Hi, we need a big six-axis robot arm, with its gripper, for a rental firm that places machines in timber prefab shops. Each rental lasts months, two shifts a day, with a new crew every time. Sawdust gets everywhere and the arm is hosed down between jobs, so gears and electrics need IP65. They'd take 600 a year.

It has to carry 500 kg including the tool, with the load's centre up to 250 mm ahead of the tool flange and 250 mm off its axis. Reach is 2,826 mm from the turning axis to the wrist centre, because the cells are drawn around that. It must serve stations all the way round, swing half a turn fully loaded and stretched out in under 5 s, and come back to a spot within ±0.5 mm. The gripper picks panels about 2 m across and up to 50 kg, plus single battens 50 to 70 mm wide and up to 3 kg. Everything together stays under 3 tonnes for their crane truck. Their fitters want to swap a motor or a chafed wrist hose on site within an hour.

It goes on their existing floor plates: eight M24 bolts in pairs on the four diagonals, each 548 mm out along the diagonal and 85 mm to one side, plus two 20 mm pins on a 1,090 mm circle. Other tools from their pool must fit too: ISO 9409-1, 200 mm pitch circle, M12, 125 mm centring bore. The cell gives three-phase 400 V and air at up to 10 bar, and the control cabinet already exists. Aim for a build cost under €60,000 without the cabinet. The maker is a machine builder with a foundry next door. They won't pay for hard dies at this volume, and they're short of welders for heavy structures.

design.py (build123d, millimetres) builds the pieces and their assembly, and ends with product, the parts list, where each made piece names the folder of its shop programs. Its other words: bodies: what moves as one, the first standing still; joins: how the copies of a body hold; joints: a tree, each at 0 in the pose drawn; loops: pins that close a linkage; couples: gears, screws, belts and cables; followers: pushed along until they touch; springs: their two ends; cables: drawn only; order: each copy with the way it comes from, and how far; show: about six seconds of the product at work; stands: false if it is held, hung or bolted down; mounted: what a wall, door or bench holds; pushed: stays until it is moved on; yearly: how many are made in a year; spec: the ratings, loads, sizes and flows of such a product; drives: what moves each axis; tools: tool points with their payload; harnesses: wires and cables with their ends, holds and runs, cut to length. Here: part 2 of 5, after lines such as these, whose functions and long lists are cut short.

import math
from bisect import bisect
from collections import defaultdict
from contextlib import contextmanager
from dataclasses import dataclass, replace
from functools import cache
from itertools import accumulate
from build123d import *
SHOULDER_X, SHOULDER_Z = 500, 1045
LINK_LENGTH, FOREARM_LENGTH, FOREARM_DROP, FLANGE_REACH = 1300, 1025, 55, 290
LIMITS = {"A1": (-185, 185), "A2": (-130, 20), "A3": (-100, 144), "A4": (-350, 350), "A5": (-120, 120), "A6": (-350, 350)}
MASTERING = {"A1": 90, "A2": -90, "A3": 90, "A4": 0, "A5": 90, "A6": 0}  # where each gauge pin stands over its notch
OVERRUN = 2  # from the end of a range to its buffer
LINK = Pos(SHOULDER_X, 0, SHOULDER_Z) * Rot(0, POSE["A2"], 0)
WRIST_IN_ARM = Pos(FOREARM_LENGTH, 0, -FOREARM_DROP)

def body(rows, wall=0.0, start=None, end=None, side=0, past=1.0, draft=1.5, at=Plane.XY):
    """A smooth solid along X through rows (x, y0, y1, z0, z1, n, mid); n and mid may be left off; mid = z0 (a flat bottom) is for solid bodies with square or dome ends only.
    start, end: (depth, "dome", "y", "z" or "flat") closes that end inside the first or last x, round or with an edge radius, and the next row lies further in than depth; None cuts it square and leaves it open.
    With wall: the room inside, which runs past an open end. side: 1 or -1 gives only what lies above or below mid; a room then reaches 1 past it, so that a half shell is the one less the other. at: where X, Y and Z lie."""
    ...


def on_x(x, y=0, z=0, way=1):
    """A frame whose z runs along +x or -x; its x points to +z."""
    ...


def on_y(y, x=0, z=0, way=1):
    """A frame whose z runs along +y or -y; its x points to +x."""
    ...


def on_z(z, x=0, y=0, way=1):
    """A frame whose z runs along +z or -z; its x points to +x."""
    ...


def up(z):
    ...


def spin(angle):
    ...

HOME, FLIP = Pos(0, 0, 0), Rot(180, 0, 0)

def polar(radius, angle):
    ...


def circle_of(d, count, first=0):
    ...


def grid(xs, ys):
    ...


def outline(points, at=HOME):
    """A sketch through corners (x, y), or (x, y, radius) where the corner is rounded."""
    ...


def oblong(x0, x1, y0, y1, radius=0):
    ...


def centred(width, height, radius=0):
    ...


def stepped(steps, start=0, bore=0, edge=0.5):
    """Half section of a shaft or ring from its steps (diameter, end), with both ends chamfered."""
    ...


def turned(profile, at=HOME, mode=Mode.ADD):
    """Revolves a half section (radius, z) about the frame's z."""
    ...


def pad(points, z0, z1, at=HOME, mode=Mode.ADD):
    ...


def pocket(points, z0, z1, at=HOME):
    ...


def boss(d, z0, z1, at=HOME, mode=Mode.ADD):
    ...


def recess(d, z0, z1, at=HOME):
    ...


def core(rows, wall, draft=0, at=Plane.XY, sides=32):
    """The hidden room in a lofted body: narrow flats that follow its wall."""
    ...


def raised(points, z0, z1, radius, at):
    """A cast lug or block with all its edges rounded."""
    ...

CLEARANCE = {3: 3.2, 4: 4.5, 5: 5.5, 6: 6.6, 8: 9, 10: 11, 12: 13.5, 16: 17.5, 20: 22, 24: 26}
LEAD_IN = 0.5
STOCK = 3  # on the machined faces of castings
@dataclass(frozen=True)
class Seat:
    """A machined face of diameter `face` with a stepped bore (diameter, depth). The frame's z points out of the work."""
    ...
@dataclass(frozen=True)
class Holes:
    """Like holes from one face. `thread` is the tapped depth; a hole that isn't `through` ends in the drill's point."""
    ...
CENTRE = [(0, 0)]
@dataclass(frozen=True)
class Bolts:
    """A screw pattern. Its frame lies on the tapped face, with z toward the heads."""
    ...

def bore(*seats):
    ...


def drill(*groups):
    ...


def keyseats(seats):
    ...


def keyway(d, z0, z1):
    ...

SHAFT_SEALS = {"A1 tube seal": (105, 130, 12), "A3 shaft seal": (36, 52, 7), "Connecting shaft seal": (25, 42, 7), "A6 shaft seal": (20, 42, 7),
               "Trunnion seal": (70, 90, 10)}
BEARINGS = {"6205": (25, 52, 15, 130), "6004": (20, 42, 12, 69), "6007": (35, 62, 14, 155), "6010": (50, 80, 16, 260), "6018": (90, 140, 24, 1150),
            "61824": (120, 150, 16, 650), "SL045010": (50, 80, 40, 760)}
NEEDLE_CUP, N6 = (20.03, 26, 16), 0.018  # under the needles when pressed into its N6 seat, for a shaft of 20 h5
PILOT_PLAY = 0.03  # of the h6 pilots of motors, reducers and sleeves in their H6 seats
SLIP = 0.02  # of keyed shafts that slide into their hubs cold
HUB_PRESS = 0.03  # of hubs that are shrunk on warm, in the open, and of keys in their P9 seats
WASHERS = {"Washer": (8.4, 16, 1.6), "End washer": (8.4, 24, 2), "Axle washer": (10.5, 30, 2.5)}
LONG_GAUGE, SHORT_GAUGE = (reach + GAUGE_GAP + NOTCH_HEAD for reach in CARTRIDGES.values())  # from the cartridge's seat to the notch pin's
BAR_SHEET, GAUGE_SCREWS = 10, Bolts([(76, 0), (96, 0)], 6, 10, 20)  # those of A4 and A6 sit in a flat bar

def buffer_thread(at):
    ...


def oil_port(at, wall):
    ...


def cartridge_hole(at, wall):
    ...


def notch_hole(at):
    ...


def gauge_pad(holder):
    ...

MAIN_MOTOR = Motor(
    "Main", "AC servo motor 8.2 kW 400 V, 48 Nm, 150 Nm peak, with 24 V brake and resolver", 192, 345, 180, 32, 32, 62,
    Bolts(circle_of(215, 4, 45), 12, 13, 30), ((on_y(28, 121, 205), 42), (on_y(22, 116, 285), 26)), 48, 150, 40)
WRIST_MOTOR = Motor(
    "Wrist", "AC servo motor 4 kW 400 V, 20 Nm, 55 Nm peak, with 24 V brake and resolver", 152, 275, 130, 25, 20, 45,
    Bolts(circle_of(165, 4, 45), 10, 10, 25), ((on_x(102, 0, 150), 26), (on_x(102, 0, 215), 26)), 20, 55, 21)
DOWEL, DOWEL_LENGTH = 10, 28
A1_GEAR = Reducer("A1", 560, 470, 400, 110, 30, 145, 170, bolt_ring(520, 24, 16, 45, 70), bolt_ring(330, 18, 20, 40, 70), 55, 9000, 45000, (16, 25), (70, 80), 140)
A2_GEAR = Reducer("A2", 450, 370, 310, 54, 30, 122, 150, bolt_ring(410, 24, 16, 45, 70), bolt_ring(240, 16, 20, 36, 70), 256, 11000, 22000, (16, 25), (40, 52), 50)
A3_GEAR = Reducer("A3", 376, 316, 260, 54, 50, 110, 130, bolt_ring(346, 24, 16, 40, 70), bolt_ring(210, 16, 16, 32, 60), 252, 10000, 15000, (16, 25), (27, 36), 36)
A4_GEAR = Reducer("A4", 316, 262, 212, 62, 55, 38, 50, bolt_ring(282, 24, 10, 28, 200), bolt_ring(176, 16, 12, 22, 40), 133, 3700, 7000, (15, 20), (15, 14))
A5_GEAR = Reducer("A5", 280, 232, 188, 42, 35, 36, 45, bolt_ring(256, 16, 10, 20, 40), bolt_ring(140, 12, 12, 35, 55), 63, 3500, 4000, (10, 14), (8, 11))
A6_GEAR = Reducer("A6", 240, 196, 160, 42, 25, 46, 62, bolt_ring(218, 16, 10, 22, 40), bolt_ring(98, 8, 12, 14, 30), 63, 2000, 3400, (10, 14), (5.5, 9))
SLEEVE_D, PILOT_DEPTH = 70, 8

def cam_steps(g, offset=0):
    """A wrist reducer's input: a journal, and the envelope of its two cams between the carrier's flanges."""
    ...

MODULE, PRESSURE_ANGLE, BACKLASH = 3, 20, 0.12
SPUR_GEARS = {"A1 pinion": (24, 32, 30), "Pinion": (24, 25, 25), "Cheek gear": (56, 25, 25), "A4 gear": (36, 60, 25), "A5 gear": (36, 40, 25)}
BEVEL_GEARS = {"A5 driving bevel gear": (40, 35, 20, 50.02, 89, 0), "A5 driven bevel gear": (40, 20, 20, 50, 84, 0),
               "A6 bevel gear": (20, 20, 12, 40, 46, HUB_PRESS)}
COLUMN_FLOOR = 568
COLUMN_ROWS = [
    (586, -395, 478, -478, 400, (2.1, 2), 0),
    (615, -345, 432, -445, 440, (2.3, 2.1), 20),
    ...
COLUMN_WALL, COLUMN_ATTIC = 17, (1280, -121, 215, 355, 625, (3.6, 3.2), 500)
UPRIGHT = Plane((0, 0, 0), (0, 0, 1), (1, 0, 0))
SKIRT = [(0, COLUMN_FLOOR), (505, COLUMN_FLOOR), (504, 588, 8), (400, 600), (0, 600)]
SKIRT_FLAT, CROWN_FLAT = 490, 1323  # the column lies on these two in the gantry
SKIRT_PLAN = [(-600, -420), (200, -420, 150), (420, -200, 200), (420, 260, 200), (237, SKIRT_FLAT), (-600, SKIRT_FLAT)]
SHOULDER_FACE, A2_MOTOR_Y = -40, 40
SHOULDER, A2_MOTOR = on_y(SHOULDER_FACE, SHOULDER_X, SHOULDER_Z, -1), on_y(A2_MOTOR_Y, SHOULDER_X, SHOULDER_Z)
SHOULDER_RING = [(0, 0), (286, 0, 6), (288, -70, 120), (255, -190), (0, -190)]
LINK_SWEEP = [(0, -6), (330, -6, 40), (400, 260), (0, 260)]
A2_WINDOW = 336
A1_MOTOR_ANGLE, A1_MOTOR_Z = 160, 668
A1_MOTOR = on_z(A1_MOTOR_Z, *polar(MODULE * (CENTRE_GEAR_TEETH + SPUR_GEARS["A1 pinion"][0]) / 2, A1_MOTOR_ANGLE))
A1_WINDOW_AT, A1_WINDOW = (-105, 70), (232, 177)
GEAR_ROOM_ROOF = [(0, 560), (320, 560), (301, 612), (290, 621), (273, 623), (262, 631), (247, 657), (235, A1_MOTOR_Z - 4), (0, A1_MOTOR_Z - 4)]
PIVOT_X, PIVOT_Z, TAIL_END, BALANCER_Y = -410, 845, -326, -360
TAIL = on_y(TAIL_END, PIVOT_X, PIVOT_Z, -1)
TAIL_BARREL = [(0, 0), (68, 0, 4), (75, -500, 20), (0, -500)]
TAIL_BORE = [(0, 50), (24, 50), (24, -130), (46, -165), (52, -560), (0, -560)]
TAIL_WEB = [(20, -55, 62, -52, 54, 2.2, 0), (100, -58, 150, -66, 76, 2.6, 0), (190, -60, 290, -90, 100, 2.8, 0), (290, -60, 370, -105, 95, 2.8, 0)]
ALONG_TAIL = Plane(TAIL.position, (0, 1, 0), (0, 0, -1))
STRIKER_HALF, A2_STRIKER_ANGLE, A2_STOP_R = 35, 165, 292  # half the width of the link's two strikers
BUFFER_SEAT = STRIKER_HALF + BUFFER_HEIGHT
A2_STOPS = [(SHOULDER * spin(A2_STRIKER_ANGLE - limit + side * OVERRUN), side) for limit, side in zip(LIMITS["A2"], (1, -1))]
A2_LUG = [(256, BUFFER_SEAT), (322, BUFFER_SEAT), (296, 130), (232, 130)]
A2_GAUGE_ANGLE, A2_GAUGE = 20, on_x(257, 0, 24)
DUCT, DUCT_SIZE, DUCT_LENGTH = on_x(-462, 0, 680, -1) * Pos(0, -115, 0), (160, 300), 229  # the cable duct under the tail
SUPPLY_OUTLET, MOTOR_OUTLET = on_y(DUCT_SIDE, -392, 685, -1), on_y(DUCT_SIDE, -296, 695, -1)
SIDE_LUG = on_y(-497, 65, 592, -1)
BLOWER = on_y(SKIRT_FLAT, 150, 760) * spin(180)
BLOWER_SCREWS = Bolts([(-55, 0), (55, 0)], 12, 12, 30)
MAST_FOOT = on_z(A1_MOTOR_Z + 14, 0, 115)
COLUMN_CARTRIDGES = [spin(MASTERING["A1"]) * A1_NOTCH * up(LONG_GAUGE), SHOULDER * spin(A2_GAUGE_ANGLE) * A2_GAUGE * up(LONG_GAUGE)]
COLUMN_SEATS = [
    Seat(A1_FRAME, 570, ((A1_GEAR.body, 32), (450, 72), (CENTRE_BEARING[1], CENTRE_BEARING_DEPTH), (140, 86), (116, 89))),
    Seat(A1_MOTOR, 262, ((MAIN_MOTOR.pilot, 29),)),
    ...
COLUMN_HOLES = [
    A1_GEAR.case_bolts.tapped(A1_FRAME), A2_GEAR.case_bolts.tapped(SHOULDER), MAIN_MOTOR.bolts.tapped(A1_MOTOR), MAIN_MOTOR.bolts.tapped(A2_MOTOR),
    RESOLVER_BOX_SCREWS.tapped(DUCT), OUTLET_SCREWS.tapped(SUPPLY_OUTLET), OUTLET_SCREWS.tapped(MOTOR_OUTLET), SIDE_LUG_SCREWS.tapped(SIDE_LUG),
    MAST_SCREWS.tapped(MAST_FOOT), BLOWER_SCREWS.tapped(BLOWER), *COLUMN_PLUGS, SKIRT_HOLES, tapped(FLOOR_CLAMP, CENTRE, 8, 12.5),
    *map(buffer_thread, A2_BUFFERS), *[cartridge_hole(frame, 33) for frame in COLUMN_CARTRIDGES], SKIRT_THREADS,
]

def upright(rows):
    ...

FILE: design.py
@cache
def column_skin():
    with BuildPart() as part:
        turned(SKIRT)
        pad(SKIRT_PLAN, COLUMN_FLOOR - 1, 620, mode=Mode.INTERSECT)
        add(body(upright(COLUMN_ROWS), draft=0, at=UPRIGHT))
        turned(LINK_SWEEP, SHOULDER, Mode.SUBTRACT)
        turned(SHOULDER_RING, SHOULDER * spin(200))
        add(body(TAIL_WEB, draft=0, at=ALONG_TAIL))
        turned(TAIL_BARREL, TAIL)
        pad(centred(*DUCT_SIZE, 8), -DUCT_LENGTH, 0, DUCT)
        pad(oblong(-95, -60, -144, 144), -DUCT_LENGTH + 5, -35, DUCT)
        pad(centred(120, 40, 8), -170, 0, SIDE_LUG)
        for x, y in BLOWER_SCREWS.points:
            turned([(0, 0), (27, 0, 3), (34, -88), (0, -88)], BLOWER * Pos(x, y, 0))
        for at, side in A2_STOPS:
            add(raised([(x, side * y) for x, y in A2_LUG], -75, 56, 5, at))
        boss(26, -20, 0, COLUMN_CARTRIDGES[0])
        add(raised(oblong(-60, 16, -16, 16), -31, 0, 4, COLUMN_CARTRIDGES[1]))
        recess(500, 0, 20, on_z(CROWN_FLAT, SHOULDER_X))
    return part.part


@cache
def column_room():
    with BuildPart() as part:
        add(core(upright([*COLUMN_ROWS[1:-2], COLUMN_ATTIC]), COLUMN_WALL, at=UPRIGHT))
        turned(GEAR_ROOM_ROOF, mode=Mode.SUBTRACT)
        pad(centred(110, 256, 24), -DUCT_LENGTH + 20, 60, DUCT)
        inside = SHOULDER_FACE - A2_MOTOR_Y + 4
        turned([(0, inside), (170, inside), (198, -52), (236, -46), (262, -26), (318, -26), (352, 0), (420, 260), (0, 260)], SHOULDER, Mode.SUBTRACT)
        recess(140, -620, 0, TAIL)
        boss(A2_WINDOW, 30, 470, A2_MOTOR)
        with BuildSketch(Plane(on_z(800, *A1_WINDOW_AT))):
            Ellipse(*A1_WINDOW)
        extrude(amount=560)
        for frame, d, depth in ((A1_MOTOR, 262, 60), (on_z(A1_MOTOR_Z), 160, 10), (A2_MOTOR, 262, 10), (MAST_FOOT, 76, 25)):
            recess(d, -depth, 0, frame)
        turned(TAIL_BORE, TAIL)
        add(core(TAIL_WEB[1:], COLUMN_WALL, at=Plane(Pos(0, 8, 0) * ALONG_TAIL.location), sides=16))
        boss(72, -40, 30, SUPPLY_OUTLET)
        boss(56, -40, 30, MOTOR_OUTLET)
    return part.part


def make_column():
    with BuildPart() as part:
        add(column_skin())
        add(column_room(), mode=Mode.SUBTRACT)
        bore(*COLUMN_SEATS)
        drill(*COLUMN_HOLES)
    return part.part


# ---------------------------------------------------------------- Link arm

# Sections along it: x, outer y, inner y, front z, rear z, fullness, z of the widest line.
LINK_ROWS = [
    (-120, -215, -110, -190, 170, 3, 0),
    (-30, -325, -95, -248, 222, 3.6, 0),
    (75, -420, -85, -256, 246, 4.2, 0),
    (180, -452, -85, -240, 238, 4.5, 0),
    (270, -463, -108, -223, 222, 4.5, 0),
    (380, -470, -160, -204, 202, 4.5, 0),
    (560, -474, -202, -184, 178, 4.5, 0),
    (800, -472, -208, -174, 168, 4.5, 0),
    (1050, -458, -198, -184, 182, 4.5, 0),
    (1250, -425, -192, -201, 201, 4.5, 0),
    (1502, -405, -192, -202, 202, 4.5, 0),
]
LINK_WALL = 16
LINK_TOP_R, ELBOW_FACE = 202, -170
LINK_FOOT, LINK_HEAD = on_y(SHOULDER_FACE, way=-1), on_y(ELBOW_FACE, LINK_LENGTH, way=-1)
FOOT_RIM, HEAD_RIM, HUB_GAP = 216, 184, 5
FOOT_HUB = [(0, HUB_GAP), (256, HUB_GAP, 4), (260, 165, 70), (172, FOOT_RIM), (0, FOOT_RIM)]
HEAD_HUB = [(0, HUB_GAP), (208, HUB_GAP, 4), (211, 120, 200), (186, 200), (0, 200)]
FOOT_SCOOP = [(0, 180), (216, 180), (226, 450), (0, 450)]
HEAD_SCOOP = [(0, HEAD_RIM), (158, HEAD_RIM, 8), (170, 320), (0, 320)]
HEAD_SLOPE = [(-60, 262), (240, 186), (240, 330), (-60, 330)]
FOOT_CUP = [(0, -60), (236, -60), (232, 75, 20), (196, A2_GEAR.length - PILOT_DEPTH, 8), (0, A2_GEAR.length - PILOT_DEPTH)]
HEAD_CUP = [(0, -60), (195, -60), (192, 66, 20), (166, A3_GEAR.length - PILOT_DEPTH, 6), (0, A3_GEAR.length - PILOT_DEPTH)]
LEVER, LEVER_ANGLE = 225, 107  # the counterbalance's pin, from the shoulder axis
LUG_WIDTH, LUG_R, EYE_SLOT = 148, 86, 58
LUG = on_y(BALANCER_Y - LUG_WIDTH / 2, *polar(LEVER, LEVER_ANGLE), -1)
LUG_ROWS = [(-152, -431, -288, 129, 301, 7), (-20, -433, -286, 138, 296, 7), (90, -438, -275, 160, 270, 5), (230, -440, -265, 140, 234, 4), (380, -435, -280, 110, 182, 3)]
LUG_ROOM = [(36, 172), (160, 172), (215, 125), (260, 125), (260, 205), (90, 248)]
LUG_ROOT_ROOM = [(150, 190), (218, 130), (255, 130), (255, 195), (150, 210)]
EYE_ROOM = [(-200, -160), (10, -66, 60), (66, -20, 60), (110, 22), (260, 140), (-200, 200)]
LINK_PIN_SCREWS = Bolts(circle_of(88, 4, 45), 8, 8, 20)
A3_GAUGE_ANGLE, A3_GAUGE = 22, on_x(209, 0, 16)
LINK_NOTCHES = [LINK_FOOT * spin(A2_GAUGE_ANGLE + MASTERING["A2"]) * A2_GAUGE, LINK_HEAD * spin(A3_GAUGE_ANGLE - MASTERING["A3"]) * A3_GAUGE]
COVER_SHEET = 8
FOOT_COVER_D, FOOT_COVER_SCREWS = 336, Bolts([polar(154, a) for a in (0, 60, 165, 232, 296)], 6, COVER_SHEET, 20, "Button screw")
HEAD_COVER_D, HEAD_COVER_SCREWS = 292, Bolts(circle_of(270, 6, 30), 6, COVER_SHEET, 20, "Button screw")
CLAMP_BARS = [on_y(-478, x, way=-1) for x in (262, 1000)]
CLAMP_BAR_SCREWS = Bolts([(0, -58), (0, 80)], 8, 10, 25)
LINK_JACK_HOLES = [Holes(frame * up(g.length + g.output_bolts.grip), circle_of(150, 4, 45), 10, g.output_bolts.grip, g.output_bolts.grip)
                   for frame, g in ((LINK_FOOT, A2_GEAR), (LINK_HEAD, A3_GEAR))]
FOOT_WELL, HEAD_WELL = (rim - g.length - g.output_bolts.grip for rim, g in ((FOOT_RIM, A2_GEAR), (HEAD_RIM, A3_GEAR)))
HUB_RELIEF = 176
LINK_SEATS = [
    Seat(LINK_FOOT * up(A2_GEAR.length - PILOT_DEPTH) * FLIP, 0, ((A2_GEAR.carrier, PILOT_DEPTH), (HUB_RELIEF, PILOT_DEPTH + 2))),
    Seat(LINK_HEAD * up(A3_GEAR.length - PILOT_DEPTH) * FLIP, 0, ((A3_GEAR.carrier, PILOT_DEPTH), (HUB_RELIEF, PILOT_DEPTH + 2))),
    Seat(LINK_FOOT * up(FOOT_RIM), 0, ((274, FOOT_WELL), (HUB_RELIEF, FOOT_WELL + 2))),
    Seat(LINK_HEAD * up(HEAD_RIM), 294, ((246, HEAD_WELL), (HUB_RELIEF, HEAD_WELL + 2))),
    Seat(LUG, 124, ((50, 132),)),
]
LINK_HOLES = [
    A2_GEAR.output_bolts.clear(LINK_FOOT * A2_GEAR.output), A2_GEAR.dowel_hole(LINK_FOOT * A2_GEAR.output),
    A3_GEAR.output_bolts.clear(LINK_HEAD * A3_GEAR.output), A3_GEAR.dowel_hole(LINK_HEAD * A3_GEAR.output),
    FOOT_COVER_SCREWS.tapped(LINK_FOOT * up(FOOT_RIM)), HEAD_COVER_SCREWS.tapped(LINK_HEAD * up(HEAD_RIM)),
    LINK_PIN_SCREWS.tapped(LUG), *[CLAMP_BAR_SCREWS.tapped(frame) for frame in CLAMP_BARS], *LINK_JACK_HOLES, *map(notch_hole, LINK_NOTCHES),
]


@cache
def link_skin():
    with BuildPart() as part:
        add(body(LINK_ROWS, end=(LINK_TOP_R, "y"), draft=2))
        turned(HEAD_HUB, LINK_HEAD * spin(180))
        turned(FOOT_SCOOP, LINK_FOOT * spin(180), Mode.SUBTRACT)
        pocket(oblong(-140, -4, 150, 300), 170, 450, LINK_FOOT)
        turned(HEAD_SCOOP, LINK_HEAD * spin(170), Mode.SUBTRACT)
        pocket(HEAD_SLOPE, -250, 250, LINK_HEAD * Rot(90, 0, 0))
        turned(FOOT_HUB, LINK_FOOT * spin(200))
        add(body(LUG_ROWS, start=(LUG_R, "y"), draft=0))
        boss(124, -20, 0, LUG)
        add(raised(oblong(238, 318, -STRIKER_HALF, STRIKER_HALF), 7, 56, 5, LINK_FOOT * spin(A2_STRIKER_ANGLE)))
        add(raised(oblong(-268, -214, -STRIKER_HALF, STRIKER_HALF), -37, 42, 5, LINK_HEAD))
        extrude(outline(oblong(-288, -196, -55, 55, 25), LINK_HEAD * up(38)), 22, dir=Plane(LINK_HEAD).z_dir, taper=40)
        for frame in CLAMP_BARS:
            for x, y in CLAMP_BAR_SCREWS.points:
                turned([(0, 0), (17, 0, 2), (24, -34), (0, -34)], frame * Pos(x, y, 0))
    return part.part


@cache
def link_room():
    with BuildPart() as part:
        add(core(LINK_ROWS[2:-1], LINK_WALL, 2, sides=20))
        turned([(0, 0), (264, 0), (264, 170, 70), (174, FOOT_RIM + 3), (0, FOOT_RIM + 3)], LINK_FOOT * spin(180), Mode.SUBTRACT)
        turned([(0, 0), (214, 0), (214, 90, 60), (172, HEAD_RIM + 10), (0, HEAD_RIM + 10)], LINK_HEAD, Mode.SUBTRACT)
        pocket(oblong(0, 205, 105, 300, 30), 150, 450, LINK_FOOT)
        pocket(oblong(-300, -190, -62, 62, 25), 0, 60, LINK_HEAD)  # the wall is doubled under the striker
        pad(LUG_ROOM, 262, 372, LINK_FOOT)
        pad(LUG_ROOT_ROOM, 175, 270, LINK_FOOT)
        for frame in CLAMP_BARS:
            for x, y in CLAMP_BAR_SCREWS.points:
                recess(34, -42, 0, frame * Pos(x, y, 0))
    return part.part


@cache
def link_hub_rooms():
    with BuildPart() as part:
        for frame, cup in ((LINK_FOOT, FOOT_CUP), (LINK_HEAD, HEAD_CUP)):
            turned(cup, frame)
            boss(100, 0, 260, frame)
        pad(EYE_ROOM, (-LUG_WIDTH - EYE_SLOT) / 2, (-LUG_WIDTH + EYE_SLOT) / 2, LUG)
    return part.part


def make_link_arm():
    with BuildPart() as part:
        add(link_skin())
        add(link_room(), mode=Mode.SUBTRACT)
        add(link_hub_rooms(), mode=Mode.SUBTRACT)
        bore(*LINK_SEATS)
        drill(*LINK_HOLES)
    return part.part


# ---------------------------------------------------------------- Forearm and its rear gear case

# Sections along it: x, right y, left y, bottom z, top z, fullness.
ARM_ROWS = [
    (-225, -100, 100, -298, 188, 6),
    (-120, -118, 130, -292, 194, 5),
    (0, -123, 150, -262, 190, 4),
    (150, -125, 150, -222, 162, 3.2),
    (300, -136, 150, -207, 118, 2.4),
    (442, -156, 156, -211, 101, 2),
]
ARM_WALL = 18
ARM_REAR, ARM_FRONT, ARM_LEFT, WRIST_R = -235, 450, 175, 158
ARM_BACK, ARM_NOSE = on_x(ARM_REAR, 0, -FOREARM_DROP, -1), on_x(ARM_FRONT, 0, -FOREARM_DROP)
ELBOW, A3_MOTOR = on_y(ELBOW_FACE, way=-1), on_y(ARM_LEFT)
ELBOW_RING = [(0, 0), (205, 0, 4), (208, -70, 60), (183, -168), (0, -168)]
A3_MOTOR_BOSS = [(0, 0), (138, 0, 4), (142, -20, 30), (172, -70), (172, -100), (0, -100)]
A3_STOPS, A3_STOP_R = [(ELBOW * spin(180 + limit + side * OVERRUN), side) for limit, side in zip(LIMITS["A3"], (-1, 1))], 241
A3_LUG = [([(130, BUFFER_SEAT + 1), (268, BUFFER_SEAT + 1), (268, 104), (130, 156)], -42, -2), ([(205, BUFFER_SEAT), (270, BUFFER_SEAT), (270, 106), (190, 136)], -44, 15)]
A3_BUFFERS = [at * on_y(side * BUFFER_SEAT, A3_STOP_R, -13, -side) for at, side in A3_STOPS]
HAND_HOLE, HAND_HOLE_PLAN, HAND_COVER_PLAN = on_y(160, 310, -50), centred(90, 60, 29), centred(130, 96, 47)  # over the connecting shafts
HAND_COVER_SCREWS = Bolts([(-55, 0), (55, 0)], 6, 3, 12, "Button screw")
BOX_POSTS, BOX_POST_SCREWS = [on_z(238, x) for x in (-175, 40)], Bolts([(0, -62), (0, 0)], 10, 8, 25)
ARM_BAR = on_z(140, 345, -30) * spin(90)
MOTOR_PITCH, SHAFT_PITCH, WRIST_PILOT = 162, 90, 250
GEAR_CASE_PLAN, GEAR_CASE_DEPTH, GEAR_POCKET, GEAR_POCKET_DEPTH = centred(500, 212, 30), 55, centred(414, 90, 40), 42
GEAR_CASE_SCREWS = Bolts(grid((-215, -81, 81, 215), (-92, 92)), 10, GEAR_CASE_DEPTH, 70)
GEAR_CASE_DOWELS = [(-150, -92), (150, 92)]
WRIST_MOTORS = {axis: Pos(k * MOTOR_PITCH, 0, GEAR_CASE_DEPTH) for axis, k in (("A4", 1), ("A6", 0), ("A5", -1))}
WRIST_HOUSING_LENGTH = 150
WRIST_SCREWS = Bolts(A4_GEAR.case_bolts.points, 10, WRIST_HOUSING_LENGTH + A4_GEAR.case_bolts.grip, 200)
A3_SUMP_D, A3_SUMP_DEPTH = 300, A3_GEAR.pilot + 14  # the oil room behind the reducer
A3_SEAL_DEPTH, A3_WALL_BACK = A3_SUMP_DEPTH + 8, A3_SUMP_DEPTH + ARM_WALL
A3_OIL_PORTS = [Holes(ELBOW * spin(angle) * on_x(r, 0, 6 - A3_SUMP_DEPTH), CENTRE, 10, r + 2 - A3_SUMP_D / 2, 13, through=False) for angle, r in ((90, 211), (270, 226))]
ARM_PLUGS = Holes(ELBOW * up(-A3_SUMP_DEPTH), circle_of(130, 4, 45), 10, ARM_WALL, ARM_WALL)  # clamping holes, plugged for good
SEAL_BORE, SEAL_DEPTH = 42, 24.5
SHAFT_PASSAGE = ((SEAL_BORE, SEAL_DEPTH), (34, 31.5))  # behind each bearing of a connecting shaft
ARM_VENTS = Holes(ARM_BACK * up(-6), grid((-45, 45), (-64, 64)), 9, 24)  # clamping holes under the gear case
ARM_CARTRIDGE = ELBOW * spin(A3_GAUGE_ANGLE) * A3_GAUGE * up(LONG_GAUGE)
ARM_SEATS = [
    Seat(ELBOW, 396, ((A3_GEAR.body, A3_GEAR.pilot + 2), (A3_SUMP_D, A3_SUMP_DEPTH), (52, A3_SEAL_DEPTH), (42, A3_WALL_BACK + 1))),
    Seat(A3_MOTOR, 268, ((MAIN_MOTOR.pilot, 58),)),
    Seat(ARM_NOSE, 2 * WRIST_R, ((WRIST_PILOT, 8),)),
    *[Seat(ARM_BACK * Pos(k * SHAFT_PITCH, 0, 0), 0, ((52, 15.5), *SHAFT_PASSAGE)) for k in (-1, 0, 1)],  # these bearings float as the forearm warms
]
ARM_HOLES = [
    A3_GEAR.case_bolts.tapped(ELBOW), MAIN_MOTOR.bolts.tapped(A3_MOTOR), WRIST_SCREWS.tapped(ARM_NOSE), GEAR_CASE_SCREWS.tapped(ARM_BACK),
    Holes(ARM_BACK, GEAR_CASE_DOWELS, DOWEL, 17, through=False, reamed=True), ARM_PLUGS, *A3_OIL_PORTS, ARM_VENTS, CLAMP_BAR_SCREWS.tapped(ARM_BAR),
    *[BOX_POST_SCREWS.tapped(frame) for frame in BOX_POSTS], *map(buffer_thread, A3_BUFFERS), cartridge_hole(ARM_CARTRIDGE, 32), HAND_COVER_SCREWS.tapped(HAND_HOLE),
]


def sideways(rows):
    return [(x, -top, -bottom, right, left, n, 0) for x, right, left, bottom, top, n in rows]


@cache
def arm_skin():
    with BuildPart() as part:
        add(body(sideways(ARM_ROWS), draft=2, at=Plane(on_y(0))))
        pad(GEAR_CASE_PLAN, -30, 0, ARM_BACK)
        boss(2 * WRIST_R, -12, 0, ARM_NOSE * spin(30))
        turned(ELBOW_RING, ELBOW)
        turned(A3_MOTOR_BOSS, A3_MOTOR)
        for port in A3_OIL_PORTS:
            turned([(0, 0), (13, 0, 2), (18, -40), (0, -40)], port.at)
        for at, side in A3_STOPS:
            for plan, *heights in A3_LUG:
                add(raised([(x, side * y) for x, y in plan], *heights, 4, at))
        add(raised(oblong(-56, 12, -14, 14), -32, 0, 4, ARM_CARTRIDGE))
        add(raised(oblong(-75, -19, -12, 12), -60, -2, 4, ARM_CARTRIDGE))
        extrude(outline(centred(142, 108, 53), HAND_HOLE * up(-24)), 24, dir=Plane(HAND_HOLE).z_dir, taper=10)
        for frame, screws in ((BOX_POSTS[0], BOX_POST_SCREWS), (BOX_POSTS[1], BOX_POST_SCREWS), (ARM_BAR, CLAMP_BAR_SCREWS)):
            for x, y in screws.points:
                turned([(0, 0), (19, 0, 3), (27, -80), (0, -80)], frame * Pos(x, y, 0))
    return part.part


@cache
def arm_room():
    with BuildPart() as part:
        add(core(sideways(ARM_ROWS), ARM_WALL, 2, Plane(on_y(0)), 24))
        pad(centred(800, 800), ARM_REAR + 30, ARM_FRONT - 42, on_x(0), Mode.INTERSECT)
        turned([(0, 0), (206, 0), (190, -A3_WALL_BACK, 8), (0, -A3_WALL_BACK)], ELBOW, Mode.SUBTRACT)
        turned([(0, 0), (140, 0), (128, -45, 8), (0, -45)], A3_MOTOR, Mode.SUBTRACT)
        turned([(0, -A3_WALL_BACK), (166, -A3_WALL_BACK), (176, -A3_WALL_BACK - 12), (160, -160), (0, -160)], ELBOW)
        for x, y in ARM_VENTS.points:
            boss(24, -6, 10, ARM_BACK * Pos(x, y, 0))
        boss(WRIST_PILOT - 10, -50, 70, ARM_NOSE)
        pad(HAND_HOLE_PLAN, -50, 10, HAND_HOLE)
    return part.part


def make_forearm():
    with BuildPart() as part:
        add(arm_skin())
        add(arm_room(), mode=Mode.SUBTRACT)
        bore(*ARM_SEATS)
        drill(*ARM_HOLES)
    return part.part


def make_forearm_cover():
    with BuildPart() as part:
        pad(HAND_COVER_PLAN, 0, HAND_COVER_SCREWS.grip)
        drill(HAND_COVER_SCREWS.clear())
    return part.part


GEAR_CASE_SEATS = [Seat(frame, 0, ((WRIST_MOTOR.pilot, 14),)) for frame in WRIST_MOTORS.values()]
GEAR_CASE_PORTS = [Holes(on_x(side * 250, 0, GEAR_POCKET_DEPTH / 2, side), CENTRE, 10, 45, 13, through=False) for side in (1, -1)]  # to fill and to drain
GEAR_CASE_HOLES = [GEAR_CASE_SCREWS.clear(), *[WRIST_MOTOR.bolts.tapped(frame) for frame in WRIST_MOTORS.values()],
                   Holes(FLIP, [(x, -y) for x, y in GEAR_CASE_DOWELS], DOWEL, 17, through=False, reamed=True)]


def make_gear_case():
    with BuildPart() as part:
        pad(GEAR_CASE_PLAN, 0, GEAR_CASE_DEPTH)
        pocket(GEAR_POCKET, 0, GEAR_POCKET_DEPTH)
        bore(*GEAR_CASE_SEATS)
        drill(*GEAR_CASE_HOLES, *GEAR_CASE_PORTS)
    return part.part


# ---------------------------------------------------------------- Wrist housings

# The input housing stands on the forearm's nose and holds the spur stage.
HOUSING_WALL, HOUSING_SPIGOT = 25, 6
HOUSING_FLOOR = ARM_FRONT - FOREARM_LENGTH + HOUSING_WALL
A4_FRAME = on_x(ARM_FRONT - FOREARM_LENGTH + WRIST_HOUSING_LENGTH)
HOUSING_PROFILE = [(0, -HOUSING_SPIGOT), (WRIST_PILOT / 2 - 1, -HOUSING_SPIGOT), *[((WRIST_PILOT - PILOT_PLAY) / 2, z) for z in (1 - HOUSING_SPIGOT, 0)], (WRIST_R, 0),
                   (WRIST_R, WRIST_HOUSING_LENGTH), (A4_GEAR.body / 2 + 1, WRIST_HOUSING_LENGTH), (A4_GEAR.body / 2, WRIST_HOUSING_LENGTH - 1),
                   (A4_GEAR.body / 2, HOUSING_WALL), (0, HOUSING_WALL)]
HOUSING_SEATS = [Seat(on_z(HOUSING_WALL), 0, ((61.98, 14), (54, 16), *SHAFT_PASSAGE)),
                 *[Seat(on_z(HOUSING_WALL, k * SHAFT_PITCH), 0, ((51.98, 15), *SHAFT_PASSAGE)) for k in (-1, 1)]]
HOUSING_PORTS = [Holes(spin(angle) * on_x(WRIST_R, 0, 45), CENTRE, 10, 28, 28) for angle in (120, -60)]
A4_NOTCH = on_x(WRIST_R, 0, WRIST_HOUSING_LENGTH - 13)
HOUSING_HOLES = [Holes(up(WRIST_HOUSING_LENGTH), WRIST_SCREWS.points, CLEARANCE[10], WRIST_HOUSING_LENGTH), *HOUSING_PORTS, notch_hole(A4_NOTCH)]


def make_wrist_housing():
    with BuildPart() as part:
        turned(HOUSING_PROFILE)
        bore(*HOUSING_SEATS)
        drill(*HOUSING_HOLES)
    return part.part


# The fork, about the wrist centre: a neck that flows into two cheeks.
NECK_REAR, NECK_FRONT, NECK_BORE = -394, -222, 216
NECK_FLOOR = A4_FRAME.position.X + A4_GEAR.length + A4_GEAR.output_bolts.grip
NECK_ROWS = [(-376, -156, 156, -156, 156, 2, 0), (-305, -174, 174, -148, 148, 2.6, 0), (-225, -181, 181, -134, 134, 4.5, 0), (-110, -178, 178, -112, 112, 6, 0)]
CHEEK_IN, CHEEK_FLOOR, CHEEK_OUT, CHEEK_RIM = 130, 165, 185, 20
CHEEK_R, CHEEK_TAIL, CHEEK_TAIL_HALF, CHEEK_PAD = 118, -368, 92, 200
IDLER_X = -MODULE * SPUR_GEARS["Cheek gear"][0]
CROSS_X = IDLER_X - MODULE * (SPUR_GEARS["Cheek gear"][0] + SPUR_GEARS["Pinion"][0]) / 2
COVER_DEPTH, COVER_WALL = 32, 7
COVER_OUTSIDE, COVER_INSIDE = (0, COVER_DEPTH, 24), (CHEEK_RIM, COVER_DEPTH - COVER_WALL, 1.5)  # inset, height and edge radius
COVER_SCREWS = Bolts([(108, 0), (-358, 0), *[(x, side * z) for x, z in ((54, 93.5), (-60, 108), (-180, 106), (-300, 90)) for side in (1, -1)]], 6, 13, 25)
NECK_COVER_D, NECK_COVER_SCREWS = 254, Bolts(circle_of(236, 6), 6, 6, 20, "Button screw")
WRIST_BUFFERS = [(-80, 0), (80, 0)]
RETAINER_D, RETAINER_BORE, RETAINER_SCREWS = 84, 44, Bolts(circle_of(68, 3), 6, 3, 16)
BEARING_PAIR = (52, 30)  # each idler runs in two 6205 bearings, side by side, in a blind bore
IDLER_BORE_DEPTH, IDLER_BOSS = 35, [(0, -41), (28, -41, 3), (31, -30), (0, -30)]
# Every other shaft comes in a sleeve, with a 6205 at each end. The shim under its flange is chosen to set the bevels' backlash.
SHIM, SLEEVE_FLANGE, SLEEVE_SCREWS = 1, 96, Bolts(circle_of(83, 4, 45), 6, 6, 16)
TRUNNION_FLANGE, TRUNNION_BODY, TRUNNION_SCREWS = 160, 100, Bolts(circle_of(140, 12, 15), 10, 14, 30)
TRUNNION = on_y(TRUNNION_SCREWS.grip - CHEEK_FLOOR, way=-1)
SWING_LEFT, SWING_RIGHT = CHEEK_IN - A5_GEAR.length, -125
A5_FRAME = on_y(SWING_LEFT)
A4_HOLDER = WRIST_IN_ARM.inverse() * ARM_NOSE * A4_NOTCH * up(SHORT_GAUGE - BAR_SHEET)
A5_NOTCH = on_y(SWING_RIGHT, 132, way=-1)
FORK_CARTRIDGE = Rot(0, MASTERING["A5"], 0) * A5_NOTCH * up(SHORT_GAUGE)
# The neck is filled from above; it and each cheek drain below.
NECK_PORTS = [oil_port(on_z(side * 143, -255, way=side), 38) for side in (1, -1)]
FORK_PORTS = [*NECK_PORTS, *[oil_port(on_z(-CHEEK_R, -25, side * (CHEEK_FLOOR + 9), -1), CHEEK_RIM + 2) for side in (1, -1)]]


def station(x, side):
    return on_y(side * CHEEK_FLOOR, x, way=side)


IDLER_STATIONS, SLEEVE_STATIONS = [station(IDLER_X, 1), station(IDLER_X, -1)], [station(CROSS_X, 1), station(CROSS_X, -1), station(0, 1)]
FORK_SEATS = [
    Seat(on_x(NECK_REAR, way=-1), 2 * WRIST_R, ((304, 12), (A4_GEAR.carrier, 19), (144, 21), (80, 35), (72, 42))),
    Seat(on_x(NECK_FLOOR), NECK_BORE - 16), Seat(on_x(NECK_FRONT), NECK_COVER_D + 2, ((NECK_BORE + 2, 4),)),
    *[Seat(frame, RETAINER_D + 6, (BEARING_PAIR, (RETAINER_BORE, IDLER_BORE_DEPTH))) for frame in IDLER_STATIONS],
    *[Seat(frame, SLEEVE_FLANGE + 4, ((SLEEVE_D, 66),)) for frame in SLEEVE_STATIONS[:2]], Seat(SLEEVE_STATIONS[2], 166, ((SLEEVE_D, 39),)),
    Seat(station(0, -1), 0, ((TRUNNION_FLANGE + 1, TRUNNION_SCREWS.grip), (TRUNNION_BODY, 36))),
]
NECK_OIL_WAYS = Holes(on_x(NECK_FLOOR), circle_of(120, 4, 45), 9, A4_GEAR.output_bolts.grip)

CHEEK_OIL_WAYS = [Holes(station(0, side), [(-245, -68), (-245, 68), (-328, -52), (-328, 52)], 9, 88) for side in (1, -1)]
FORK_HOLES = [
    NECK_OIL_WAYS, *CHEEK_OIL_WAYS,
    A4_GEAR.output_bolts.clear(A4_FRAME * A4_GEAR.output), A4_GEAR.dowel_hole(A4_FRAME * A4_GEAR.output),
    A5_GEAR.output_bolts.clear(A5_FRAME * A5_GEAR.output), A5_GEAR.dowel_hole(A5_FRAME * A5_GEAR.output),
    TRUNNION_SCREWS.tapped(TRUNNION, through=21), NECK_COVER_SCREWS.tapped(on_x(NECK_FRONT)), cartridge_hole(FORK_CARTRIDGE, 10), GAUGE_SCREWS.tapped(A4_HOLDER),
    *map(RETAINER_SCREWS.tapped, IDLER_STATIONS), *map(SLEEVE_SCREWS.tapped, SLEEVE_STATIONS), *FORK_PORTS,
    *[COVER_SCREWS.tapped(on_y(side * CHEEK_OUT, way=side)) for side in (1, -1)],
]


def cheek_plan(inset=0):
    r, tail, half = CHEEK_R - inset, CHEEK_TAIL + inset, CHEEK_TAIL_HALF - 0.88 * inset
    return [(r, -r, r), (r, r, r), (-170, r, 600 - inset), (tail, half, 70 - inset), (tail, -half, 70 - inset), (-170, -r, 600 - inset)]


@cache
def fork_skin():
    with BuildPart() as part:
        pad(cheek_plan(), -CHEEK_OUT, CHEEK_OUT, on_y(0))
        add(body(NECK_ROWS))
        boss(2 * WRIST_R, NECK_REAR, -371, on_x(0))
        pocket(oblong(NECK_FRONT, 200, -CHEEK_IN - 1, CHEEK_IN + 1), -200, 200)
        boss(CHEEK_PAD, 0, 5, on_y(CHEEK_IN))
        for frame in IDLER_STATIONS:
            turned(IDLER_BOSS, frame)
        for port in NECK_PORTS:
            turned([(0, 0), (13, 0, 2), (17, -16), (0, -16)], port.at)
        pad([(-22, -28), (13, -11, 8), (13, 11, 8), (-22, 28)], -10, 0, FORK_CARTRIDGE)
        gauge_pad(A4_HOLDER)
        recess(500, CHEEK_R - 1, CHEEK_R + 1, on_x(0))  # it stands on these flats on the mill
    return part.part


@cache
def fork_room():
    with BuildPart() as part:
        turned([(0, NECK_FLOOR), (NECK_BORE / 2 - 2, NECK_FLOOR, 4), (NECK_BORE / 2, NECK_FRONT + 20), (0, NECK_FRONT + 20)], on_x(0))
        for side in (1, -1):
            pad(cheek_plan(CHEEK_RIM), 0, 60, station(0, side))
    return part.part


def make_wrist_fork():
    with BuildPart() as part:
        add(fork_skin())
        add(fork_room(), mode=Mode.SUBTRACT)
        bore(*FORK_SEATS)
        drill(*FORK_HOLES)
    return part.part


def cover_dome(inset, height, radius, stock=0):
    with BuildPart() as part:
        extrude(outline(cheek_plan(inset - 0.05 * stock), up(-stock)), height + stock, dir=(0, 0, 1), taper=3)
        fillet(part.edges().group_by(Axis.Z)[-1], radius)
    return part.part


def make_wrist_cover():
    with BuildPart() as part:
        add(cover_dome(*COVER_OUTSIDE))
        add(cover_dome(*COVER_INSIDE), mode=Mode.SUBTRACT)
        for x, y in COVER_SCREWS.points:
            recess(12, COVER_SCREWS.grip, COVER_DEPTH, Pos(x, y, 0))
        drill(COVER_SCREWS.clear())
    return part.part


# The swing housing: a barrel about A5 that flows into a nose about A6.
SWING_R, NOSE_FACE, NOSE_FLOOR = 143, 190, 150
A6_FRAME, A6_STATION = on_x(NOSE_FACE), on_x(NOSE_FLOOR)
SWING_BARREL = [(0, SWING_RIGHT), (118, SWING_RIGHT, 10), (SWING_R, -70, 80), (SWING_R, SWING_LEFT), (0, SWING_LEFT)]
SWING_ROWS = [(10, -112, 80, -138, 138, 3.5, 0), (90, -114, 80, -130, 130, 2.8, 0), (165, -114, 80, -113, 113, 2, 0)]
SWING_NOSE = [(0, 146), (A6_GEAR.flange / 2, 146, 10), (A6_GEAR.flange / 2, NOSE_FACE), (0, NOSE_FACE)]
SWING_ROOM = [(0, -82), (66, -82), (73, -95), (110, -95, 20), (112, SWING_LEFT + 50), (0, SWING_LEFT + 50)]
SWING_PLUGS = Holes(on_y(SWING_RIGHT, way=-1), circle_of(166, 4, 45), 10, 30, 30)  # clamping holes, plugged for good
SWING_PORTS = [oil_port(on_y(0) * spin(angle) * on_x(SWING_R), 35) for angle in (125, 235)]  # in the barrel's back, to fill and to drain
A6_NOTCH = spin(45) * on_x(A6_GEAR.flange / 2, 0, 2)
A6_HOLDER = A6_FRAME * A6_GEAR.output * A6_NOTCH * up(SHORT_GAUGE - BAR_SHEET) * spin(180)
SWING_SEATS = [
    Seat(A5_FRAME, 2 * SWING_R, ((A5_GEAR.body, 37),)),
    Seat(on_y(SWING_RIGHT, way=-1), 0, ((140, 24), (126, 27), (90, 38), (80, 44))),
    Seat(A6_FRAME, A6_GEAR.flange, ((A6_GEAR.body, 27), (120, NOSE_FACE - NOSE_FLOOR))),
    Seat(A6_STATION, 0, ((SLEEVE_D, 47),)),
]
SWING_HOLES = [A5_GEAR.case_bolts.tapped(A5_FRAME), A6_GEAR.case_bolts.tapped(A6_FRAME), SLEEVE_SCREWS.tapped(A6_STATION), SWING_PLUGS, *SWING_PORTS,
               notch_hole(A5_NOTCH), GAUGE_SCREWS.tapped(A6_HOLDER)]


@cache
def swing_skin():
    with BuildPart() as part:
        turned(SWING_BARREL, on_y(0))
        add(body(SWING_ROWS))
        turned(SWING_NOSE, on_x(0))
        turned([(0, 0), (10, 0, 2), (14, -18), (0, -18)], A5_NOTCH)
        gauge_pad(A6_HOLDER)
    return part.part


def make_swing_housing():
    with BuildPart() as part:
        add(swing_skin())
        turned(SWING_ROOM, on_y(0), Mode.SUBTRACT)
        bore(*SWING_SEATS)
        drill(*SWING_HOLES)
    return part.part


# ---------------------------------------------------------------- Wrist shafts and turned parts

GEAR_WIDTH, COLLAR = SPUR_GEARS["Pinion"][2], 15
SPACERS = {"Spacer": 10, "Long spacer": 39}
A5_GEAR_X, A4_GEAR_X = (HOUSING_FLOOR + length for length in SPACERS.values())
REAR_GEAR_X = ARM_REAR - FOREARM_LENGTH - SPACERS["Spacer"] - GEAR_WIDTH
COUPLING_LENGTH, K5 = 52, 0.01  # shafts are ground to k5 under ball bearings, and to h5 under needles
# Ground bars, from the rear gear case to the wrist: diameter, rear end, front of the gear, and length beyond it.
CONNECTING_SHAFTS = {"A4 connecting shaft": (25, REAR_GEAR_X, A4_GEAR_X + GEAR_WIDTH, 0), "A5 connecting shaft": (25, REAR_GEAR_X, A5_GEAR_X + GEAR_WIDTH, 0),
                     "A6 connecting shaft": (20, REAR_GEAR_X + GEAR_WIDTH + 2, CROSS_X - 23, 87)}
SLEEVE_TOP, CIRCLIP_GROOVE = SLEEVE_SCREWS.grip, 23.9
# How far each sleeve reaches in from its floor: to its bevel gear's hub, or into the A5 reducer's carrier, which it centres.
SLEEVES = {"A5 cross sleeve": CHEEK_FLOOR - BEVEL_GEARS["A5 driven bevel gear"][4], "A5 input sleeve": CHEEK_FLOOR - CHEEK_IN + PILOT_DEPTH,
           "A6 cross sleeve": CHEEK_FLOOR - BEVEL_GEARS["A6 bevel gear"][4], "A6 input sleeve": NOSE_FLOOR - BEVEL_GEARS["A6 bevel gear"][4]}
JOURNAL = [(25 + K5, SLEEVE_TOP), (32, COLLAR)]
GEAR_SEAT, GEAR_KEY = (25, COLLAR + GEAR_WIDTH), (25, COLLAR + GEAR_WIDTH / 2)


def ring_groove(depth):
    """For a DIN 471 ring behind a bearing."""
    return [(25 + K5, -depth - 1.3), (CIRCLIP_GROOVE, -depth)]


# Inner end, steps and keys, measured outward from the floor.
WRIST_SHAFTS = {
    "Idler shaft": (-33.5, [*ring_groove(BEARING_PAIR[1]), (25 + K5, 0), (32, COLLAR), GEAR_SEAT], [GEAR_KEY]),
    "A5 cross shaft": (-116, [(20 - SLIP, -SLEEVES["A5 cross sleeve"]), *JOURNAL, GEAR_SEAT], [GEAR_KEY, (20, -95)]),
    "A5 input shaft": (-100, [(20 - SLIP, -70), *ring_groove(SLEEVES["A5 input sleeve"]), *JOURNAL, GEAR_SEAT], [GEAR_KEY, (20, -85)]),
    "A6 cross shaft": (-141, [(20, -SLEEVES["A6 cross sleeve"]), *JOURNAL, GEAR_SEAT], [GEAR_KEY, (20, -130)]),
    "A6 input shaft": (-126, [(20, -SLEEVES["A6 input sleeve"]), *JOURNAL, (20 - SLIP, COLLAR + 40)], [(20, 30), (20, -115)]),
}
END_SCREW = Bolts(CENTRE, 8, WASHERS["End washer"][2], 16)  # holds the A5 driven bevel gear, which is too large to pass the sleeve's bore
END_THREAD = END_SCREW.tapped(on_z(WRIST_SHAFTS["A5 cross shaft"][0], way=-1))


def sleeve_bore(top, end):
    """Half section of two bearing seats, back to back."""
    r, width = BEARINGS["6205"][1] / 2, BEARINGS["6205"][2]
    seat = [(r + LEAD_IN, 0), (r, LEAD_IN), (r, width), (RETAINER_BORE / 2, width)]
    return [(x, top - z) for x, z in seat] + [(x, end + z) for x, z in seat[::-1]]


def sleeve_profile(reach):
    return stepped([(SLEEVE_D - PILOT_PLAY, SHIM), (SLEEVE_FLANGE, SLEEVE_TOP)], -reach)[:-2] + sleeve_bore(SLEEVE_TOP, -reach)


# The hollow A5 shaft, along the A4 line from the wrist centre.
HOLLOW_START, HOLLOW_BORE = HOUSING_FLOOR - 14, 22
HOLLOW_STEPS = [(35.02, HOUSING_FLOOR), (44, A5_GEAR_X), (40, A5_GEAR_X + GEAR_WIDTH), (39, -377.2), (35 - SLIP, -338)]
HOLLOW_KEYS = [(40, A5_GEAR_X + GEAR_WIDTH / 2), (35, -364.5)]
# The trunnion is the sleeve of the shaft that crosses A5. The swing's 6018 floats on it, so that only the reducer locates the swing sideways.
TRUNNION_END, TRUNNION_TOP = (TRUNNION_SCREWS.grip + z for z in (-SLEEVES["A6 cross sleeve"], SLEEVE_TOP))
TRUNNION_PROFILE = [(34, TRUNNION_END), (35, TRUNNION_END + 3), (35, -51), (44, -51), (45 - SLIP / 2, -50), (45 - SLIP / 2, -25),
                    (TRUNNION_BODY / 2 - 1, -25), *[((TRUNNION_BODY - PILOT_PLAY) / 2, z) for z in (-24, SHIM)],
                    (TRUNNION_FLANGE / 2, SHIM), (TRUNNION_FLANGE / 2, 13.5), (TRUNNION_FLANGE / 2 - 0.5, 14), (35, 14), (34, TRUNNION_TOP),
                    *sleeve_bore(TRUNNION_TOP, TRUNNION_END)]
SHIMS = {"Sleeve shim": (SLEEVE_D + 0.5, SLEEVE_FLANGE, SLEEVE_SCREWS), "Trunnion shim": (TRUNNION_BODY + 0.5, TRUNNION_FLANGE, TRUNNION_SCREWS)}
# Tool face to ISO 9409-1: 200 mm pitch circle, 125 H7 centring bore, M12 threads and a 12 H7 pin hole.
FLANGE_DEPTH = FLANGE_REACH - NOSE_FACE - A6_GEAR.length
FLANGE_PROFILE = [(20, 0), (80, 0), (80, -7), (81, -8), (119, -8), (120, -7), (120, FLANGE_DEPTH - 2), (118, FLANGE_DEPTH), (63.5, FLANGE_DEPTH),
                  (62.5, FLANGE_DEPTH - 1), (62.5, A6_GEAR.output_bolts.grip), (20, A6_GEAR.output_bolts.grip)]
TOOL_PILOT, TOOL_PLATE_SHEET = 125, 20
TOOL_PIN, TOOL_SCREWS = [(100, 0)], Bolts(circle_of(200, 12)[1:], 12, TOOL_PLATE_SHEET, 40)
FLANGE_HOLES = [A6_GEAR.output_bolts.clear(), A6_GEAR.dowel_hole(HOME), TOOL_SCREWS.tapped(up(FLANGE_DEPTH)),
                Holes(up(FLANGE_DEPTH), TOOL_PIN, 12, 18, through=False, reamed=True), notch_hole(A6_NOTCH)]
GUIDE_TUBE_D, GUIDE_TUBE_BORE = SHAFT_SEALS["A1 tube seal"][0], 96
GUIDE_TUBE_STEPS = [(A1_GEAR.hollow + 0.08, 60), (GUIDE_TUBE_D, 278)]  # only its foot is pressed in; the centre gear stands clear of it
GUIDE_TUBE = stepped(GUIDE_TUBE_STEPS, bore=GUIDE_TUBE_BORE, edge=1.5)


def make_guide_tube():
    with BuildPart() as part:
        turned(GUIDE_TUBE)
    return part.part


def spacer_profile(length):
    return stepped([(32, length)], bore=25.1, edge=0.3)


def make_spacer(length):
    with BuildPart() as part:
        turned(spacer_profile(length))
    return part.part


def connecting_steps(d, rear, front, tip):
    length = front + tip - rear
    return [(d, length - BEARINGS["6004"][2] - 1)] * bool(tip) + [(d + K5, length)]


def connecting_keys(d, rear, front):
    return [(d, GEAR_WIDTH / 2), (d, front - rear - GEAR_WIDTH / 2)]


def make_connecting_shaft(d, rear, front, tip):
    with BuildPart() as part:
        turned(stepped(connecting_steps(d, rear, front, tip)))
        keyseats(connecting_keys(d, rear, front))
    return part.part


def make_wrist_shaft(start, steps, keys, *holes):
    with BuildPart() as part:
        turned(stepped(steps, start))
        keyseats(keys)
        for hole in holes:
            drill(hole)
    return part.part


def make_sleeve(reach):
    with BuildPart() as part:
        turned(sleeve_profile(reach))
        drill(SLEEVE_SCREWS.clear())
    return part.part


def make_shim(inside, outside, screws):
    with BuildPart() as part:
        boss(outside, 0, SHIM)
        recess(inside, 0, SHIM)
        drill(screws.clear())
    return part.part


def hollow_shaft_profile():
    end, cup, depth = HOLLOW_STEPS[-1][1], (NEEDLE_CUP[1] - N6) / 2, NEEDLE_CUP[2]
    inside = [(cup, end), (cup, end - depth), (HOLLOW_BORE / 2, end - depth), (HOLLOW_BORE / 2, HOLLOW_START + depth), (cup, HOLLOW_START + depth), (cup, HOLLOW_START)]
    return stepped(HOLLOW_STEPS, HOLLOW_START)[:-2] + inside


def make_hollow_shaft():
    with BuildPart() as part:
        turned(hollow_shaft_profile())
        keyseats(HOLLOW_KEYS)
    return part.part


def make_a4_input():
    """The A4 reducer's hollow input shaft."""
    with BuildPart() as part:
        turned(stepped([(60, A4_GEAR_X + GEAR_WIDTH), *cam_steps(A4_GEAR, A4_FRAME.position.X), (A4_GEAR.hollow - 0.1, -395)], A4_GEAR_X, 42))
        keyseats([(60, A4_GEAR_X + GEAR_WIDTH / 2)])
    return part.part


def make_coupling():
    with BuildPart() as part:
        turned(stepped([(40, COUPLING_LENGTH)]))
        for d, play, z0, z1 in ((25, -HUB_PRESS, 0, GEAR_WIDTH), (20, 0.03, GEAR_WIDTH + 2, COUPLING_LENGTH)):  # it comes away with the motor
            recess(d + play, z0, z1)
            keyway(d, z0, z1)
    return part.part


def make_trunnion():
    with BuildPart() as part:
        turned(TRUNNION_PROFILE)
        drill(TRUNNION_SCREWS.clear())
    return part.part


def make_tool_flange():
    with BuildPart() as part:
        turned(FLANGE_PROFILE)
        drill(*FLANGE_HOLES)
    return part.part


def make_bearing_retainer():
    with BuildPart() as part:
        boss(RETAINER_D, 0, RETAINER_SCREWS.grip)
        recess(RETAINER_BORE, 0, RETAINER_SCREWS.grip)
        drill(RETAINER_SCREWS.clear())
    return part.part


def make_round_cover(d, screws, studs):
    with BuildPart() as part:
        boss(d, 0, screws.grip)
        drill(screws.clear(), stud_holes(studs, screws.grip))
    return part.part


def stud_holes(points, sheet, at=HOME):
    return Holes(at * up(sheet), points, 8, sheet, sheet)


FOOT_COVER_STUD, HEAD_COVER_STUD = (95, -20), (-70, 0)
ROUND_COVERS = {"Shoulder cover": (FOOT_COVER_D, FOOT_COVER_SCREWS, [FOOT_COVER_STUD]), "Elbow cover": (HEAD_COVER_D, HEAD_COVER_SCREWS, [HEAD_COVER_STUD])}
NECK_SPIGOT = (NECK_BORE + 2 - PILOT_PLAY) / 2
NECK_COVER = [(0, 0), (18, 0), (18, -2), (21, -2), (21, -13.5), (21.5, -14), (30, -14), (30, -3), (NECK_SPIGOT - 0.5, -3), (NECK_SPIGOT, -2.5),
              (NECK_SPIGOT, 0), (NECK_COVER_D / 2, 0), (NECK_COVER_D / 2, 5), (NECK_COVER_D / 2 - 1, 6), (0, 6)]
NECK_COVER_HOLES = [NECK_COVER_SCREWS.clear(), stud_holes(WRIST_BUFFERS, 9, up(-3))]


def make_neck_cover():
    with BuildPart() as part:
        turned(NECK_COVER)
        drill(*NECK_COVER_HOLES)
    return part.part


# ---------------------------------------------------------------- Counterbalance

# Its frame has z along the rod, from the rear pivot, and x upward.
# With the link upright, 170 bar on the piston's ring pull with 64 kN; at the end of A2's range there are 243 bar.
# The stroke outlasts the buffer: this would be pressed flat before the piston met the head.
ROD_PIN = (LINK * LUG * up(-LUG_WIDTH / 2)).position
BALANCER_LENGTH = math.hypot(ROD_PIN.X - PIVOT_X, ROD_PIN.Z - PIVOT_Z)
BALANCER_SLOPE = math.degrees(math.atan2(ROD_PIN.Z - PIVOT_Z, ROD_PIN.X - PIVOT_X))
BALANCER = Pos(PIVOT_X, BALANCER_Y, PIVOT_Z) * Rot(0, -BALANCER_SLOPE, 0) * on_x(0)
ROD = BALANCER * up(BALANCER_LENGTH)
BORE_D, TUBE_D, ROD_D, EYE_THREAD = 80, 95, 40, 27  # bore and rod
# Radius, width, neck's length and neck's width of the two eyes.
EYES = {"Cylinder eye": (75, 62, 80, 76), "Rod eye": (56, 48, 88, 52)}
BOTTOM_FACE, TUBE_START, TUBE_END, BOTTOM_THREAD, HEAD_THREAD, NUT_THREAD = 80, 88, 482, 84, 92, 85
CYLINDER_BOTTOM = [(0, 50), (12, 50), (13.5, 51.5), (13.5, 76), (12, 76), (12, BOTTOM_FACE), (46, BOTTOM_FACE), (47.5, 81.5), (47.5, TUBE_START),
                   (40.4, TUBE_START), (40.4, 92), (42, 92), (42, 104.5), (40.5, 106), (0, 106)]
BREATHER = Holes(up(106), [(0, 35)], 3, 26)
TUBE_SPIGOT, HEAD_START, GLAND_START, HEAD_END = TUBE_END - 11, TUBE_END - 30, TUBE_END + 44, TUBE_END + 98
CYLINDER_TUBE = [(42, TUBE_START), (47.5, TUBE_START), (47.5, HEAD_START - 2), (44.4, HEAD_START - 2), (44.4, HEAD_START + 2), (46, HEAD_START + 2),
                 (46, TUBE_SPIGOT - 1.5), (44.5, TUBE_SPIGOT),
                 (43.97, TUBE_SPIGOT), (43.97, TUBE_END - 1.5), (43.2, TUBE_END), (41, TUBE_END), (40, TUBE_END - 3), (40, 112), (42.3, 112), (42.3, 107), (42, 107)]
MANIFOLD_START, MANIFOLD_DEPTH = TUBE_END + 14, 44
OIL_WAY, NUT_START, NUT_END = (MANIFOLD_START + z for z in (MANIFOLD_DEPTH / 2, MANIFOLD_DEPTH + 3, MANIFOLD_DEPTH + 26))
TUBE_GROOVE, BANJO_GROOVES, GROOVE_WIDTH = TUBE_END - 6, (OIL_WAY - 16, OIL_WAY + 12), 4
HEAD_RIBS = [HEAD_START + z for z in (9, 20, 31)]
# Piston and rod run on PTFE guide rings, with no metal touching, and are sealed by polyurethane U-cups in ISO 5597 grooves
# The sliding face's radius, the groove's radius and its width; and where each groove starts.
GLANDS = {"Piston seal": (BORE_D / 2, 35, 8), "Piston guide": (BORE_D / 2, 38.45, 5.6),
          "Rod seal": (ROD_D / 2, 25, 8), "Rod wiper": (ROD_D / 2, 24, 5), "Rod guide": (ROD_D / 2, 21.55, 9.7)}
PISTON_GLANDS = [("Piston guide", 3), ("Piston seal", 12), ("Piston guide", 23.4)]
ROD_GLANDS = [(name, GLAND_START + z) for name, z in (("Rod guide", 4), ("Rod seal", 18), ("Rod guide", 31), ("Rod wiper", 46))]
PISTON_R, GLAND_R = BORE_D / 2 - 0.2, ROD_D / 2 + 0.2


def grooved(radius, depth, z, way=1, width=GROOVE_WIDTH):
    """Four corners of a groove that starts at z."""
    return [(radius, z), (radius - depth, z), (radius - depth, z + width), (radius, z + width)][::way]


def glands(radius, grooves):
    return [corner for name, z in grooves for corner in grooved(radius, radius - GLANDS[name][1], z, width=GLANDS[name][2])]


CYLINDER_HEAD = [(46, HEAD_START), (58, HEAD_START), (60, HEAD_START + 2), *[corner for z in HEAD_RIBS for corner in grooved(60, 2.5, z)],
                 (60, MANIFOLD_START - 2), (58, MANIFOLD_START), (44.98, MANIFOLD_START), *grooved(44.98, 2.38, BANJO_GROOVES[0]),
                 *grooved(44.98, 4, OIL_WAY - 6, width=12), *grooved(44.98, 2.38, BANJO_GROOVES[1]),
                 (44.98, NUT_START - 5), (44, NUT_START - 4), (41, NUT_START - 4), (41, NUT_START), (42.5, NUT_START), (42.5, NUT_END - 1.5), (41, NUT_END),
                 (35, NUT_END), (35, HEAD_END - 1), (34, HEAD_END), (GLAND_R, HEAD_END), *glands(GLAND_R, ROD_GLANDS)[::-1], (GLAND_R, GLAND_START),
                 (28, GLAND_START), (28, TUBE_END), (44, TUBE_END), *grooved(44, -2.37, TUBE_GROOVE, -1),
                 (44, TUBE_SPIGOT + 2.5), (44.5, TUBE_SPIGOT + 2), (46.3, TUBE_SPIGOT + 2), (46.3, TUBE_SPIGOT - 3), (46, TUBE_SPIGOT - 3)]
HEAD_PORTS = [Holes(spin(angle) * on_x(45, 0, OIL_WAY), CENTRE, 10, 19) for angle in (0, 180)]
RING_NUT = stepped([(118, 24)], bore=NUT_THREAD, edge=1.5)
RING_NUT_HOLES = [Holes(spin(angle) * on_x(59, 0, 12), CENTRE, 8, 6, through=False) for angle in (45, 135, 225, 315)]
ACCUMULATOR_OFFSET, MANIFOLD_END = 131, 162
MANIFOLD_ARM = [(66, -24, 30), (MANIFOLD_END + STOCK, -24, 14), (MANIFOLD_END + STOCK, 24, 14), (66, 24, 30), (0, 80, 60)]
MANIFOLD_PLAN = [(side * x, side * y, r) for side in (1, -1) for x, y, r in MANIFOLD_ARM]
MANIFOLD_ENDS = [on_x(side * MANIFOLD_END, 0, OIL_WAY - MANIFOLD_START, side) for side in (1, -1)]
MANIFOLD_SEAT = Seat(FLIP, 0, ((90, MANIFOLD_DEPTH + 1),))
PORT_PITCH = 1.5  # ports to ISO 9974: M12 x 1.5 for gauge and valve, M22 x 1.5 for the accumulators
MANIFOLD_HOLES = [*[Holes(frame, CENTRE, 12, 119, 14, through=False, fine=PORT_PITCH) for frame in MANIFOLD_ENDS],
                  Holes(FLIP, [(ACCUMULATOR_OFFSET, 0), (-ACCUMULATOR_OFFSET, 0)], 22, 22, 16, through=False, fine=PORT_PITCH)]
